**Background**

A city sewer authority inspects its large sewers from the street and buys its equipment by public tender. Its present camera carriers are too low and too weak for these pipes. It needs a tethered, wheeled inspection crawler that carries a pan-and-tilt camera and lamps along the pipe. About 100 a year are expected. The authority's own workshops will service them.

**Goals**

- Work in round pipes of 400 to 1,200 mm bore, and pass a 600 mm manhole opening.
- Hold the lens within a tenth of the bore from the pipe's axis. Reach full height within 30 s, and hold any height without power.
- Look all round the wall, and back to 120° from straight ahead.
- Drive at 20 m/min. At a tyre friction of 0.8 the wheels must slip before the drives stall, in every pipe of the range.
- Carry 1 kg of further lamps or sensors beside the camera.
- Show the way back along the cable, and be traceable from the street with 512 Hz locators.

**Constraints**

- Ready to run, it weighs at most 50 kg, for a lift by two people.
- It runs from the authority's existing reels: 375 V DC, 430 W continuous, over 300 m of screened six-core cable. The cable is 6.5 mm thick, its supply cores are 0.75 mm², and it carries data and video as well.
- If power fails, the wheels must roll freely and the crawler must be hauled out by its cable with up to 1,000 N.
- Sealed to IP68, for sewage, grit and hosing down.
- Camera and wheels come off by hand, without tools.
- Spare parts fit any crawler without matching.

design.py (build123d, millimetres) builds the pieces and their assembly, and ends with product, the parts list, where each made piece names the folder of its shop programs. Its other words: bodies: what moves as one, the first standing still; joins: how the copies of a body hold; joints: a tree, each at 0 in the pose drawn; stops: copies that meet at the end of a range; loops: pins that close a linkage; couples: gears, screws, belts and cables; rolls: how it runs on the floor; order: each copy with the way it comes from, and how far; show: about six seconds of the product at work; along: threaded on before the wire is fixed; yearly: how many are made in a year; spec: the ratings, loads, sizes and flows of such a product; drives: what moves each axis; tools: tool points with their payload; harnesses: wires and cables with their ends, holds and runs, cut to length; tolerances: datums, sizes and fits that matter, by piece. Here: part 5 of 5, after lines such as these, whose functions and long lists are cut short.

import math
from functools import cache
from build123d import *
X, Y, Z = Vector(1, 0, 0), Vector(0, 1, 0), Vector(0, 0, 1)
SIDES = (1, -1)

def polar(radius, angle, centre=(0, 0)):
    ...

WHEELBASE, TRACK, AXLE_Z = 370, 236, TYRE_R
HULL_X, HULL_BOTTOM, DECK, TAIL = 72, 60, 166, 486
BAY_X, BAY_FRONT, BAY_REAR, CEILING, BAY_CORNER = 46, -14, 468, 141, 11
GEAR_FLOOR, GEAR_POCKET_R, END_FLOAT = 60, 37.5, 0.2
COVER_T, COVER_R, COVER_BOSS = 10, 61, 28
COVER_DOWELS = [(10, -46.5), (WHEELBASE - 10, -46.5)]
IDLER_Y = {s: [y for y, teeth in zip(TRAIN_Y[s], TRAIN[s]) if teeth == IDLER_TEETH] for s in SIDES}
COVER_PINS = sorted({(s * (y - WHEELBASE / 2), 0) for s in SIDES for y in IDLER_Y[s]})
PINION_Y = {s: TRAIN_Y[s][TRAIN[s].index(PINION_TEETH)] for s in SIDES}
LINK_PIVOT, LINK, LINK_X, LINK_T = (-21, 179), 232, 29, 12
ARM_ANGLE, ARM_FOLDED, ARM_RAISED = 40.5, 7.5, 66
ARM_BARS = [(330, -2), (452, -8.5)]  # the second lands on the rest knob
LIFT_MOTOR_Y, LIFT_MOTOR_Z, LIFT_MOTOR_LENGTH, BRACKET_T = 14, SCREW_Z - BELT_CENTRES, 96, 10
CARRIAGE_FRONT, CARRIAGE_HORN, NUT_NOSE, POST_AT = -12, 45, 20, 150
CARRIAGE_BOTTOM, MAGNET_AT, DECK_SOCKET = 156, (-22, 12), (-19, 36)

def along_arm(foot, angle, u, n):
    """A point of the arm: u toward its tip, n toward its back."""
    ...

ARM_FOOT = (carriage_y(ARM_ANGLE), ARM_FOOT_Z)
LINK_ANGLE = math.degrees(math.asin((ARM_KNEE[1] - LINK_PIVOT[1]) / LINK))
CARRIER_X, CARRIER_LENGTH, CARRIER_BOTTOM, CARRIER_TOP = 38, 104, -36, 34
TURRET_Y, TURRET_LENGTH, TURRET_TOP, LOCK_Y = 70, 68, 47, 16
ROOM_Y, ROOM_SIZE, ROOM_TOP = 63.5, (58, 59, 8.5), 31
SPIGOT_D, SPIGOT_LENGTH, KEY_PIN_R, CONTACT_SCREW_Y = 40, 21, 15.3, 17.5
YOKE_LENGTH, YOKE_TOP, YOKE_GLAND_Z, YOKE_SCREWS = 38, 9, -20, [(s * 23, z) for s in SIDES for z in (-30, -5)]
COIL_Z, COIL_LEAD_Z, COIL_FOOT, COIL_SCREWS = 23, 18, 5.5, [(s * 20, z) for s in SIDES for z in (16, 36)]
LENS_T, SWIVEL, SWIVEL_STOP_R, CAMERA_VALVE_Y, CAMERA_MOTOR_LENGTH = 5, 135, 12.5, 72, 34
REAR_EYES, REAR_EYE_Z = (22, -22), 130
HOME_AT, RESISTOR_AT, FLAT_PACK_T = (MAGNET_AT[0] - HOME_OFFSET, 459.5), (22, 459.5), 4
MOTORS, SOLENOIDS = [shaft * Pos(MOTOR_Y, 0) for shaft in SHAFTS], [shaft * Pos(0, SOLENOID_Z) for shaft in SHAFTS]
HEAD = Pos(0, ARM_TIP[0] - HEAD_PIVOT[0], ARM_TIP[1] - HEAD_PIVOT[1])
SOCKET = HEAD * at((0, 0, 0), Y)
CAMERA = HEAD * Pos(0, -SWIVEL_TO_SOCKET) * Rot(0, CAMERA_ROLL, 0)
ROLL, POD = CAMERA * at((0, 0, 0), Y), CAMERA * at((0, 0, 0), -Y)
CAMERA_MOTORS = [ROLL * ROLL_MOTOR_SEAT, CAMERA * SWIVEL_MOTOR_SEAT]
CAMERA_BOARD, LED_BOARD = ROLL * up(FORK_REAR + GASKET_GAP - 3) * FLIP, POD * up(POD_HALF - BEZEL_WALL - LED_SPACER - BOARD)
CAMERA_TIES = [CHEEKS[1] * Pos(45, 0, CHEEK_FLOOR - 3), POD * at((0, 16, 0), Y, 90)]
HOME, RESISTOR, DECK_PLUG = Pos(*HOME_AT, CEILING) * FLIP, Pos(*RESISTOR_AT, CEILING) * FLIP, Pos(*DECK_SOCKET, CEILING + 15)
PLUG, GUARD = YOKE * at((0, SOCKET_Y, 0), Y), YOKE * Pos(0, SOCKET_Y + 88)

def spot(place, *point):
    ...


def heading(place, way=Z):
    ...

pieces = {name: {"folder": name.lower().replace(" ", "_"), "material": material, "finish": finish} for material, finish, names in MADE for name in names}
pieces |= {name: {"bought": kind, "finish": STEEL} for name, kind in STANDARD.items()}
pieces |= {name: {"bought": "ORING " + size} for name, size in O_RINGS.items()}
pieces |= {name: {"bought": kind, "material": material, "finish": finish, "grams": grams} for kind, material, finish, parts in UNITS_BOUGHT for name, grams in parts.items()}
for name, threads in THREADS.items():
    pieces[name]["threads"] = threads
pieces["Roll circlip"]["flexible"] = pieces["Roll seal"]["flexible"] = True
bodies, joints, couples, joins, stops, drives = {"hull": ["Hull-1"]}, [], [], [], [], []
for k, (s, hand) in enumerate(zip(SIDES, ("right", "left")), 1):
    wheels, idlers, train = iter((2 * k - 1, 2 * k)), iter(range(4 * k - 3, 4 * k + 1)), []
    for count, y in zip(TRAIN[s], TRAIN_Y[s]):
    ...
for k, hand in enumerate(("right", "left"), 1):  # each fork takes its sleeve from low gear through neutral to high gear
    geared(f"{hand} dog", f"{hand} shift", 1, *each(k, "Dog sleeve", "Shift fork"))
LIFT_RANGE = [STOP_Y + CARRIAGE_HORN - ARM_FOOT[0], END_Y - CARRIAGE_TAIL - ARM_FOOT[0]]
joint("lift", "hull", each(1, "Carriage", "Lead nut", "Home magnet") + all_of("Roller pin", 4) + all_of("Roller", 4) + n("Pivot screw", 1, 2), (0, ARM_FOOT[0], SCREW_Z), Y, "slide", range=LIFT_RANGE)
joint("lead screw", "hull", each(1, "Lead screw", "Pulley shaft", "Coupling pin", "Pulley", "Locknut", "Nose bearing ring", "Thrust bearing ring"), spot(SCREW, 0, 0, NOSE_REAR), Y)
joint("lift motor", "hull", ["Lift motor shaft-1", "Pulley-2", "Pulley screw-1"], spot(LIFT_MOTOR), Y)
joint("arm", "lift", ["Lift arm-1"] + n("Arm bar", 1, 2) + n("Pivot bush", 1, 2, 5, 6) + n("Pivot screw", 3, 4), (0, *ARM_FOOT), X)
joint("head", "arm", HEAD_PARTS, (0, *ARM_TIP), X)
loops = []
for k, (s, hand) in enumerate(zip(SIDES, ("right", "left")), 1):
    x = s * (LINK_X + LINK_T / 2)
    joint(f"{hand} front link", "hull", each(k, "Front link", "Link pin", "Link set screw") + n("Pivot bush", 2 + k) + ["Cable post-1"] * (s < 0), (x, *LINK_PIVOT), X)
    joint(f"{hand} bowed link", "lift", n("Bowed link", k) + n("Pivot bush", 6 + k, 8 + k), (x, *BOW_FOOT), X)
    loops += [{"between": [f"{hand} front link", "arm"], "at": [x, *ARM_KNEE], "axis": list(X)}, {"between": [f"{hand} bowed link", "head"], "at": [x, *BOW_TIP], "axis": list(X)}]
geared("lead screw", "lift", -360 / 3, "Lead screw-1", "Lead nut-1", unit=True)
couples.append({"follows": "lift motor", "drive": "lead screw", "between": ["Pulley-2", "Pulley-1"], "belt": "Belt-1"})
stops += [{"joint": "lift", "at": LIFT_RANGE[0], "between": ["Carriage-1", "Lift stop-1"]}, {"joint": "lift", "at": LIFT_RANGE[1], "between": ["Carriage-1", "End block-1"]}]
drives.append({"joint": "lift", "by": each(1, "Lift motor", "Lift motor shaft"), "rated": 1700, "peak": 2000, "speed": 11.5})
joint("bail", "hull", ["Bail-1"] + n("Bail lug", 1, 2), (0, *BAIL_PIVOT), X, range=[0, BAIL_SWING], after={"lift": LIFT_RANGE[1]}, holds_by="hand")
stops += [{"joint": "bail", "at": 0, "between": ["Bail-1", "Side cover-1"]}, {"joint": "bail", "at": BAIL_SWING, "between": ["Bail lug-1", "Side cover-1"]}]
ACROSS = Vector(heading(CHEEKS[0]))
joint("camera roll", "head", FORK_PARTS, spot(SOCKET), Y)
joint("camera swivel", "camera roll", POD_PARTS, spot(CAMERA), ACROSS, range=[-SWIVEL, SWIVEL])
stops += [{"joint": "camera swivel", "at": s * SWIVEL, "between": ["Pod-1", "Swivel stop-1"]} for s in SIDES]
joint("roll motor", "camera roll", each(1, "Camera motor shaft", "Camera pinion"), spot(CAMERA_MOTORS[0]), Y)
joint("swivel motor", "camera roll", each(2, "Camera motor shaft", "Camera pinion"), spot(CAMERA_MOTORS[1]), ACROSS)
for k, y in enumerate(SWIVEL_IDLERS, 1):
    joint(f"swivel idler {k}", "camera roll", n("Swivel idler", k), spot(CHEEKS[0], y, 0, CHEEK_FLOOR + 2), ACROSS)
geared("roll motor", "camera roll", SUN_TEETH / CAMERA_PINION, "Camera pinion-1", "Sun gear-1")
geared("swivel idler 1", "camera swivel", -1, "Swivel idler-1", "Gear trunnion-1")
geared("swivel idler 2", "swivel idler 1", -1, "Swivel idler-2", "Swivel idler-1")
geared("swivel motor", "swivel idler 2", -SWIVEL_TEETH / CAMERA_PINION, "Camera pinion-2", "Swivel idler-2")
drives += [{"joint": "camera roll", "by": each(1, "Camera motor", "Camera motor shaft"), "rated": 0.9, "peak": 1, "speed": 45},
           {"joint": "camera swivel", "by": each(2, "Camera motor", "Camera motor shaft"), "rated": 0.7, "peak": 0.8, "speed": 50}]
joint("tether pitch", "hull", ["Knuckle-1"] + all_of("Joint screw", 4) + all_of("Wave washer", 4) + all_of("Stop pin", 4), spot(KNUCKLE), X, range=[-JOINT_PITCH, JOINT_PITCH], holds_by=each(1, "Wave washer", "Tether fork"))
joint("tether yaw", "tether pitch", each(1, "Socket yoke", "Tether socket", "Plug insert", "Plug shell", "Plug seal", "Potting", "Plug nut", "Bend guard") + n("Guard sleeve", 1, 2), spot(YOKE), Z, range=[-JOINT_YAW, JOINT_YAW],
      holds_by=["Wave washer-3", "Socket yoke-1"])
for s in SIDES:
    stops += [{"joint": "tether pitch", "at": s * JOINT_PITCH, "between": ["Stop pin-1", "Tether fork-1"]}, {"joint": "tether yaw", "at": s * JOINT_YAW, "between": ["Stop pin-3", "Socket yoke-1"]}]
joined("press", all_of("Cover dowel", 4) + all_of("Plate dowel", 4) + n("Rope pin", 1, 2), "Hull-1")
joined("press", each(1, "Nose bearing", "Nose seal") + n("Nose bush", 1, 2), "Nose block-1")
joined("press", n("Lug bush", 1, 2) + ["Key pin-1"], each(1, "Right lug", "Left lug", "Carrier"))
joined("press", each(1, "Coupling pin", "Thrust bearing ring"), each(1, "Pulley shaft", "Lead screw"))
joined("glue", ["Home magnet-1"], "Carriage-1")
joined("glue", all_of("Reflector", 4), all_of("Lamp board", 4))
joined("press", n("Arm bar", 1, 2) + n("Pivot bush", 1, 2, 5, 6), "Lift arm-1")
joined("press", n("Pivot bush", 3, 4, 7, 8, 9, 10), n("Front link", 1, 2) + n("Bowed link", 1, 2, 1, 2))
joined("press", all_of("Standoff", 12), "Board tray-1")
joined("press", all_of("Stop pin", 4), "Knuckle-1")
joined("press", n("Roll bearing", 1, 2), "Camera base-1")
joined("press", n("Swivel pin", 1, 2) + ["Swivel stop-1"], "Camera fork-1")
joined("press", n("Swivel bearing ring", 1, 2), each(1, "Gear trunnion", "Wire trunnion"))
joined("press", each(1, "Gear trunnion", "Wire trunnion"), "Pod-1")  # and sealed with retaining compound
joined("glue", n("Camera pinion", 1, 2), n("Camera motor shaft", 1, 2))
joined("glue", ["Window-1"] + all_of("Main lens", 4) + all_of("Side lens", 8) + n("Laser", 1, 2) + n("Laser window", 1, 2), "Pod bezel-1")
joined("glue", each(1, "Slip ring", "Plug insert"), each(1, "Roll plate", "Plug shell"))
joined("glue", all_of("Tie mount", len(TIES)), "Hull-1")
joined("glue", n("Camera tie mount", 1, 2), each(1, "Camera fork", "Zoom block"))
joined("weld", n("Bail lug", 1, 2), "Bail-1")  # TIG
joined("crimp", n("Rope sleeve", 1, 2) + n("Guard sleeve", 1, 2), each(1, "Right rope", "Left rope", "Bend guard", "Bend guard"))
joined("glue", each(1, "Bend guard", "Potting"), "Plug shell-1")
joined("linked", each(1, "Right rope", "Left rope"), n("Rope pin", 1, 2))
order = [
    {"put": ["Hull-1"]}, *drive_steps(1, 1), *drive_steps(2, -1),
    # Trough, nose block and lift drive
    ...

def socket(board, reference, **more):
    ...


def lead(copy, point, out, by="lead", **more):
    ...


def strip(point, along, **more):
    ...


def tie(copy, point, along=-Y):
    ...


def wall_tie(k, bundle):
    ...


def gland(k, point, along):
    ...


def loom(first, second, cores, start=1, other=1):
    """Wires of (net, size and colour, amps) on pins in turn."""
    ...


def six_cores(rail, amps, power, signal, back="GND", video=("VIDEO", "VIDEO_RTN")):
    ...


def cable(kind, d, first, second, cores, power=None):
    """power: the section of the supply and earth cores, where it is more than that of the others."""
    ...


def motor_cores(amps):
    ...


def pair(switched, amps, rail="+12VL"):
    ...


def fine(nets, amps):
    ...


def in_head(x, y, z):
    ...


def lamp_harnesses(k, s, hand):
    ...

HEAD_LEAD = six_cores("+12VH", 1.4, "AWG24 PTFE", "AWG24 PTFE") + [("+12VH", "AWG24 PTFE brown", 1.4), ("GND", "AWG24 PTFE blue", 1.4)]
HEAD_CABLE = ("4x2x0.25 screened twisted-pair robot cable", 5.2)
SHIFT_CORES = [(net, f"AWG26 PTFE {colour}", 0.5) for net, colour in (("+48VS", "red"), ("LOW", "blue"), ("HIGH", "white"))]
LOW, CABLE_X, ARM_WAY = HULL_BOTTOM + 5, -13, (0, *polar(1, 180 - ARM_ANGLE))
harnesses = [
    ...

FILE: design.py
    {"name": "Home switch", "after": "Main board screw-1", "ends": {"unit": lead("Home switch-1", spot(HOME, -8, 0, FLAT_PACK_T), -Z), "main": socket("Main board-1", "J9")},
     "runs": [["unit", 95, [-36, 461, 105], [-31, 462, 82], [-29, 452, 68], "main"]], "wires": loom("main", "unit", [("HOME", "AWG26 PTFE yellow", 0.01), ("GND", "AWG26 PTFE black", 0.01)])},
    {"name": "Brake resistor", "after": "Main board screw-1", "ends": {"unit": lead("Brake resistor-1", spot(RESISTOR, 8, 0, FLAT_PACK_T), -Z), "main": socket("Main board-1", "J10")},
     "runs": [["unit", 100, [29, 463, 110], [17, 464, 82], [16, 452, 68], "main"]], "wires": loom("main", "unit", [("+48VB", "AWG24 PTFE red", 1.5), ("BRAKE", "AWG24 PTFE blue", 1.5)])},
    *[{"name": name, "after": "Main board screw-1", "ends": {"unit": lead(f"{name}-1", (x, BAY_REAR, REAR_EYE_Z), -Y), "main": socket("Main board-1", reference)},
       "runs": [["unit", 95, [0.8 * x, 460, 118], [down, 461, 82], [down, 452, 68], "main"]], "wires": loom("main", "unit", cores)}
      for name, x, down, reference, cores in (("Rear camera", REAR_EYES[0], 12, "J7", pair("GND", 0.1, "+12VR") + [("REAR_VIDEO", "AWG26 PTFE white", 0.02)]), ("Rear lamp", REAR_EYES[1], -21, "J8", pair("REAR_LAMP", 0.2, "+12VR")))],
    {"name": "Drive bus", "after": "Main board screw-1",
     "ends": {f"main{k}": socket("Main board-1", f"J{k + 1}", keyed="all three are alike") for k in (1, 2, 3)} | {f"drive{k}": socket(f"Drive board-{k}", "J1", keyed="lead length") for k in (1, 2, 3)},
     "holds": {"fork": {"at": [-14, 345, LOW + 1], "along": list(-Y)}, "a": wall_tie(1, 4.4), "b": wall_tie(2, 4.4), "c": wall_tie(3, 3.6)},
     "runs": [[f"main{k}", length, [x, 372, LOW + 1], "fork"] for k, length, x in ((1, 70, 18), (2, 55, 4), (3, 50, -9))]
     + [["fork", 135, [-14, 313, LOW - 1.3], [-12, 295, LOW], [15, 262, LOW + 1], "a", 63, "b", 49, "c", 85, [40, 70, LOW + 1], [35, 52, 63], "drive1"], ["b", 40, [37, 148, 63], "drive3"], ["c", 40, [37, 100, 63], "drive2"]],
     "wires": [wire for k, amps in ((1, 2), (2, 2.6), (3, 2.6)) for wire in loom(f"main{k}", f"drive{k}", six_cores(f"+48V{k}>+48V", amps, "AWG22 PTFE", "AWG26 PTFE")[:4])]},
    {"name": "Lift leads", "after": "Main board screw-1", "ends": {"motor": lead("Lift motor-1", (-16, 82, LIFT_MOTOR_Z), -X), "drive": socket("Drive board-1", "J2", keyed="lead length")},
     "runs": [["motor", 140, [-24, 74, 99], [-21, 56, 92], [-26, 22, 91], [-30, 10, 78], [-31, 24, 63], "drive"]], "wires": loom("drive", "motor", motor_cores(2))},
    {"name": "Right leads", "after": "Main board screw-1",
     "ends": {"motor": lead("Drive motor-1", spot(MOTORS[0], 124, -16, -24), -Z), "shift": lead("Shift solenoid-1", spot(SOLENOIDS[0], 17.5, 0, -24), Y),
              "drive": socket("Drive board-2", "J2", keyed="lead length"), "coils": socket("Drive board-2", "J3", keyed="lead length")},
     "holds": {"a": wall_tie(4, 4), "b": wall_tie(5, 4)},
     "runs": [["motor", 70, [-34, 260, 76], "a", 77, [-42, 185, 68], "b", 70, [-41, 115, LOW], [-37, 98, 63], "drive"], ["shift", 75, [-25, 232, 76], [-33, 243, 71], "a"], ["b", 60, [-39, 122, 64], [-28, 113, 63], "coils"]],
     "wires": loom("drive", "motor", motor_cores(2.4)) + loom("coils", "shift", SHIFT_CORES)},
    {"name": "Left leads", "after": "Main board screw-1",
     "ends": {"motor": lead("Drive motor-2", spot(MOTORS[1], 124, -16, -24), -Z), "shift": lead("Shift solenoid-2", spot(SOLENOIDS[1], 17.5, 0, -24), -Y),
              "drive": socket("Drive board-3", "J2", keyed="lead length"), "coils": socket("Drive board-3", "J3", keyed="lead length")},
     "holds": {"plate": {"by": "glue", "on": "Gear plate-1", "at": [0, PINION_Y[1] + 4, LOW - 0.3], "along": list(-Y)}},
     "runs": [["motor", 70, [15, 220, 74], "plate", 75, [0, 158, LOW], [-20, 141, 63], "drive"], ["shift", 125, [18, 240, 76], "plate"], ["plate", 50, [-2, 165, 64], [-13, 159, 63], "coils"]],
     "wires": loom("drive", "motor", motor_cores(2.4)) + loom("coils", "shift", SHIFT_CORES)},
    {"name": "Deck lead", "after": "Main board screw-1",
     "ends": {"main": socket("Main board-1", "J5"), "strip": strip(Vector(wall_tie(6, 5.2)["at"]) + Y * 12, Y), "deck": lead("Deck socket-1", (*DECK_SOCKET, CEILING - 4), -Z, "mould")},
     "holds": {"a": wall_tie(6, 5.2), "b": wall_tie(7, 5.2), "c": wall_tie(8, 5.2)},
     "runs": [["main", 50, [-32, 376, LOW], "strip", 12, "a", 125, [-40, 290, 70], "b", 105, [-42, 185, 88], "c", 108, [-38, 75, 98], [-26, 42, 116], "deck"]],
     "cables": [cable(*HEAD_CABLE, "strip", "deck", HEAD_LEAD)], "wires": loom("main", "strip", HEAD_LEAD)},
    {"name": "Head lead", "after": "Head plug-1",
     "ends": {"deck": lead("Deck socket-1", spot(DECK_PLUG, 0, 0, 34), Z, "M12 8", drawn="Head plug-1"), "strip": strip(in_head(0, 94, YOKE_GLAND_Z), -Y, body="head"), "head": socket("Head board-1", "J1", fitted_in_place=True)},
     "holds": {"yoke": gland(1, in_head(0, CARRIER_LENGTH + YOKE_LENGTH, YOKE_GLAND_Z), Y),
               "link": tie("Cable post-1", (CABLE_X, *polar(5.7, LINK_ANGLE - 90, polar(POST_AT, LINK_ANGLE, LINK_PIVOT))), (0, *polar(1, LINK_ANGLE))),
               "arm": tie("Arm bar-1", (CABLE_X, *along_arm(ARM_FOOT, ARM_ANGLE, ARM_BARS[0][0], ARM_BARS[0][1] + 5.7)), ARM_WAY)},
     "runs": [["deck", 145, "link", 195, "arm", 210, [-3, *along_arm(ARM_FOOT, ARM_ANGLE, ARM_BARS[1][0], 3)], "yoke", 64, "strip", 60, in_head(2, 82, -8), "head"]],
     "cables": [cable(*HEAD_CABLE, "deck", "strip", HEAD_LEAD)], "wires": loom("strip", "head", HEAD_LEAD)},
    *lamp_harnesses(1, 1, "Right"), *lamp_harnesses(2, -1, "Left"),
    *[{"name": name, "after": "Head board screw-1", "ends": {"unit": lead(f"{name}-1", in_head(*point), out), "board": socket("Head board-1", reference, fitted_in_place=True, keyed="lead length")},
       "runs": [["unit", 45, *[in_head(*p) for p in way], "board"]], "wires": loom("board", "unit", cores)}
      for name, point, out, reference, way, cores in (
          ("Locating coil", (0, CARRIER_LENGTH + 0.1, COIL_LEAD_Z - 1.5), -Y, "J7", [(-4, 92, 12), (-10, 90, 6)], pair("COIL", 0.1, "+12VA")),
          ("Lamp socket", (0, TURRET_Y, ROOM_TOP), -Z, "J8", [(-1, 71, 12), (-6, 75, 6)], pair("AUX", 0.5, "+12VA")),
          ("Camera socket", (0, SPIGOT_LENGTH + 12, 0), Y, "J2", [(0, 46, -2), (0, 48, 6)], six_cores("+12VC", 0.75, "AWG26 PTFE", "AWG26 PTFE")))],
    {"name": "Slip ring", "after": "Camera board screw-1", "ends": {"ring": lead("Slip ring-1", spot(SOCKET, 0, 0, -8), -Y), "board": socket("Camera board-1", "J1")},
     "runs": [["ring", 45, spot(CAMERA_BOARD, -2, -2, 5), spot(CAMERA_BOARD, -8, -8, 11), spot(CAMERA_BOARD, -13, -5, 17), "board"]], "wires": loom("board", "ring", six_cores("+12V", 0.75, "AWG28 PTFE", "AWG30 PTFE"))},
    *[{"name": f"{axis.title()} motor", "after": after, "ends": {"motor": lead(f"Camera motor-{k}", spot(CAMERA_MOTORS[k - 1], 0, 0, -CAMERA_MOTOR_LENGTH), heading(CAMERA_MOTORS[k - 1], -Z)), "board": socket("Camera board-1", f"J{k + 1}", keyed="marked sleeve")},
       "runs": [["motor", 45 * k, *[spot(CAMERA_BOARD, *p) for p in way], "board"]], "wires": loom("board", "motor", fine(f"{axis}1 {axis}2 +3V3 GND {axis}_A {axis}_B", 0.17))}
      for k, axis, after, way in ((1, "ROLL", "Camera board screw-1", [(9, -16, 30), (-4, -17, 24)]), (2, "SWIVEL", "Fork gasket-1", [(-10, 3, 19), (0, 9, 28), (20, 15, 25), (8, 20, 22), (-6, 18, 19)]))],
    {"name": "Pod lead", "after": "Pod gasket-1",
     "ends": {"board": socket("Camera board-1", "J4", fitted_in_place=True), "leds": socket("LED board-1", "J1"), "zoom": lead("Zoom block-1", spot(POD, -9, -13.5, 12), -Y, "JST SH 5", row=list(ACROSS))},
     "holds": {"cheek": tie("Camera tie mount-1", spot(CAMERA_TIES[0], 0, 0, 4.4)), "block": tie("Camera tie mount-2", spot(CAMERA_TIES[1], 0, 0, 4.4))},
     "runs": [["board", 90, spot(CAMERA, -20, 68, 14), spot(CAMERA, -10, 60, 10), spot(CAMERA, -16, 63, -2), spot(CAMERA, -31, 65, 0), "cheek", 90, spot(CAMERA, -35, 12, 0), spot(CAMERA, -33, 1, 0), spot(CAMERA, -21, 0, 0), spot(POD, -16, 4, -8), spot(POD, -16, 15, -16), spot(POD, -6, 20.5, -14), "block",
               74, spot(POD, 8, 19, 14), spot(POD, 16, 6, 16), spot(POD, 15, 6, 24), spot(POD, 8, 15, 16), "leds"], ["block", 70, spot(POD, -10, 16, 15), spot(POD, -16, 0, 20), spot(POD, -13, -10, 23), "zoom"]],
     "wires": loom("board", "zoom", fine("+12VP GND VIDEO VIDEO_RTN ZOOM", 0.25)) + loom("board", "leds", fine("+12VP>+12V LED LASER", 0.17), 6)},
]

PIN_POSITION = 0.05


def pin_holes(points):
    return [{"at": list(point), "size": "H7", "position": PIN_POSITION} for point in points]


# The holes of each side's dowels and idler pins are reamed and bored in one set-up, in the hull and in the cover
tolerances = {
    "Hull": {"general": "ISO 2768-mK", "datums": [[HULL_X, TAIL - 20, AXLE_Z], [GEAR_FLOOR - 6, 0, AXLE_Z], [GEAR_FLOOR - 6, WHEELBASE, AXLE_Z]],
             "features": pin_holes([(s * (HULL_X - 4), y, AXLE_Z + z) for s in SIDES for y, z in COVER_DOWELS] + [(s * (GEAR_FLOOR - 5), y, AXLE_Z) for s in SIDES for y in IDLER_Y[s]])},
    "Side cover": {"general": "ISO 2768-mK", "datums": [[0, COVER_R / 2, 0]] + [[y - WHEELBASE / 2, z, 3] for y, z in COVER_DOWELS],
                   "features": pin_holes([(y - WHEELBASE / 2, z, 3) for y, z in COVER_DOWELS] + [(y, z, 3) for y, z in COVER_PINS])},
}

product = {
    "name": "Large-pipe sewer inspection crawler",
    "yearly": 100,
    "pieces": pieces, "bodies": bodies, "joins": joins, "joints": joints, "loops": loops, "couples": couples, "stops": stops, "drives": drives, "order": order, "harnesses": harnesses, "tolerances": tolerances,
    "rolls": {"along": [0, -1, 0], "wheels": [[f"{hand} {end} wheel", f"Tyre-{2 * i + j + 1}"] for i, hand in enumerate(("right", "left")) for j, end in enumerate(("front", "rear"))]},
    "tools": [{"on": "Carrier-1", "at": spot(HEAD, 0, TURRET_Y, TURRET_TOP), "payload_kg": 1}],
    "show": [{"light": True, "move": {"roll": 240}, "seconds": 1.3}, {"move": {"lift": LIFT_RANGE[0] + 5}, "seconds": 1.3}, {"move": {"camera swivel": 90}, "seconds": 0.7},
             {"move": {"camera roll": 360}, "seconds": 1.4}, {"move": {"camera swivel": 0, "lift": LIFT_RANGE[1] - 1}, "seconds": 1.4}, {"move": {"roll": 0}, "seconds": 0.6}, {"move": {"lift": 0}, "seconds": 0.6}],
    # The reel hauls a stalled crawler out by its tether with up to 1000 N, an estimate
    "spec": {"grams": 41300, "volts": 375, "watts": 430, "ip": 68, "loads": [{"on": "Plug shell-1", "newtons": 1000, "way": list(Y), "at": spot(PLUG, 0, 0, 58)}]},
}
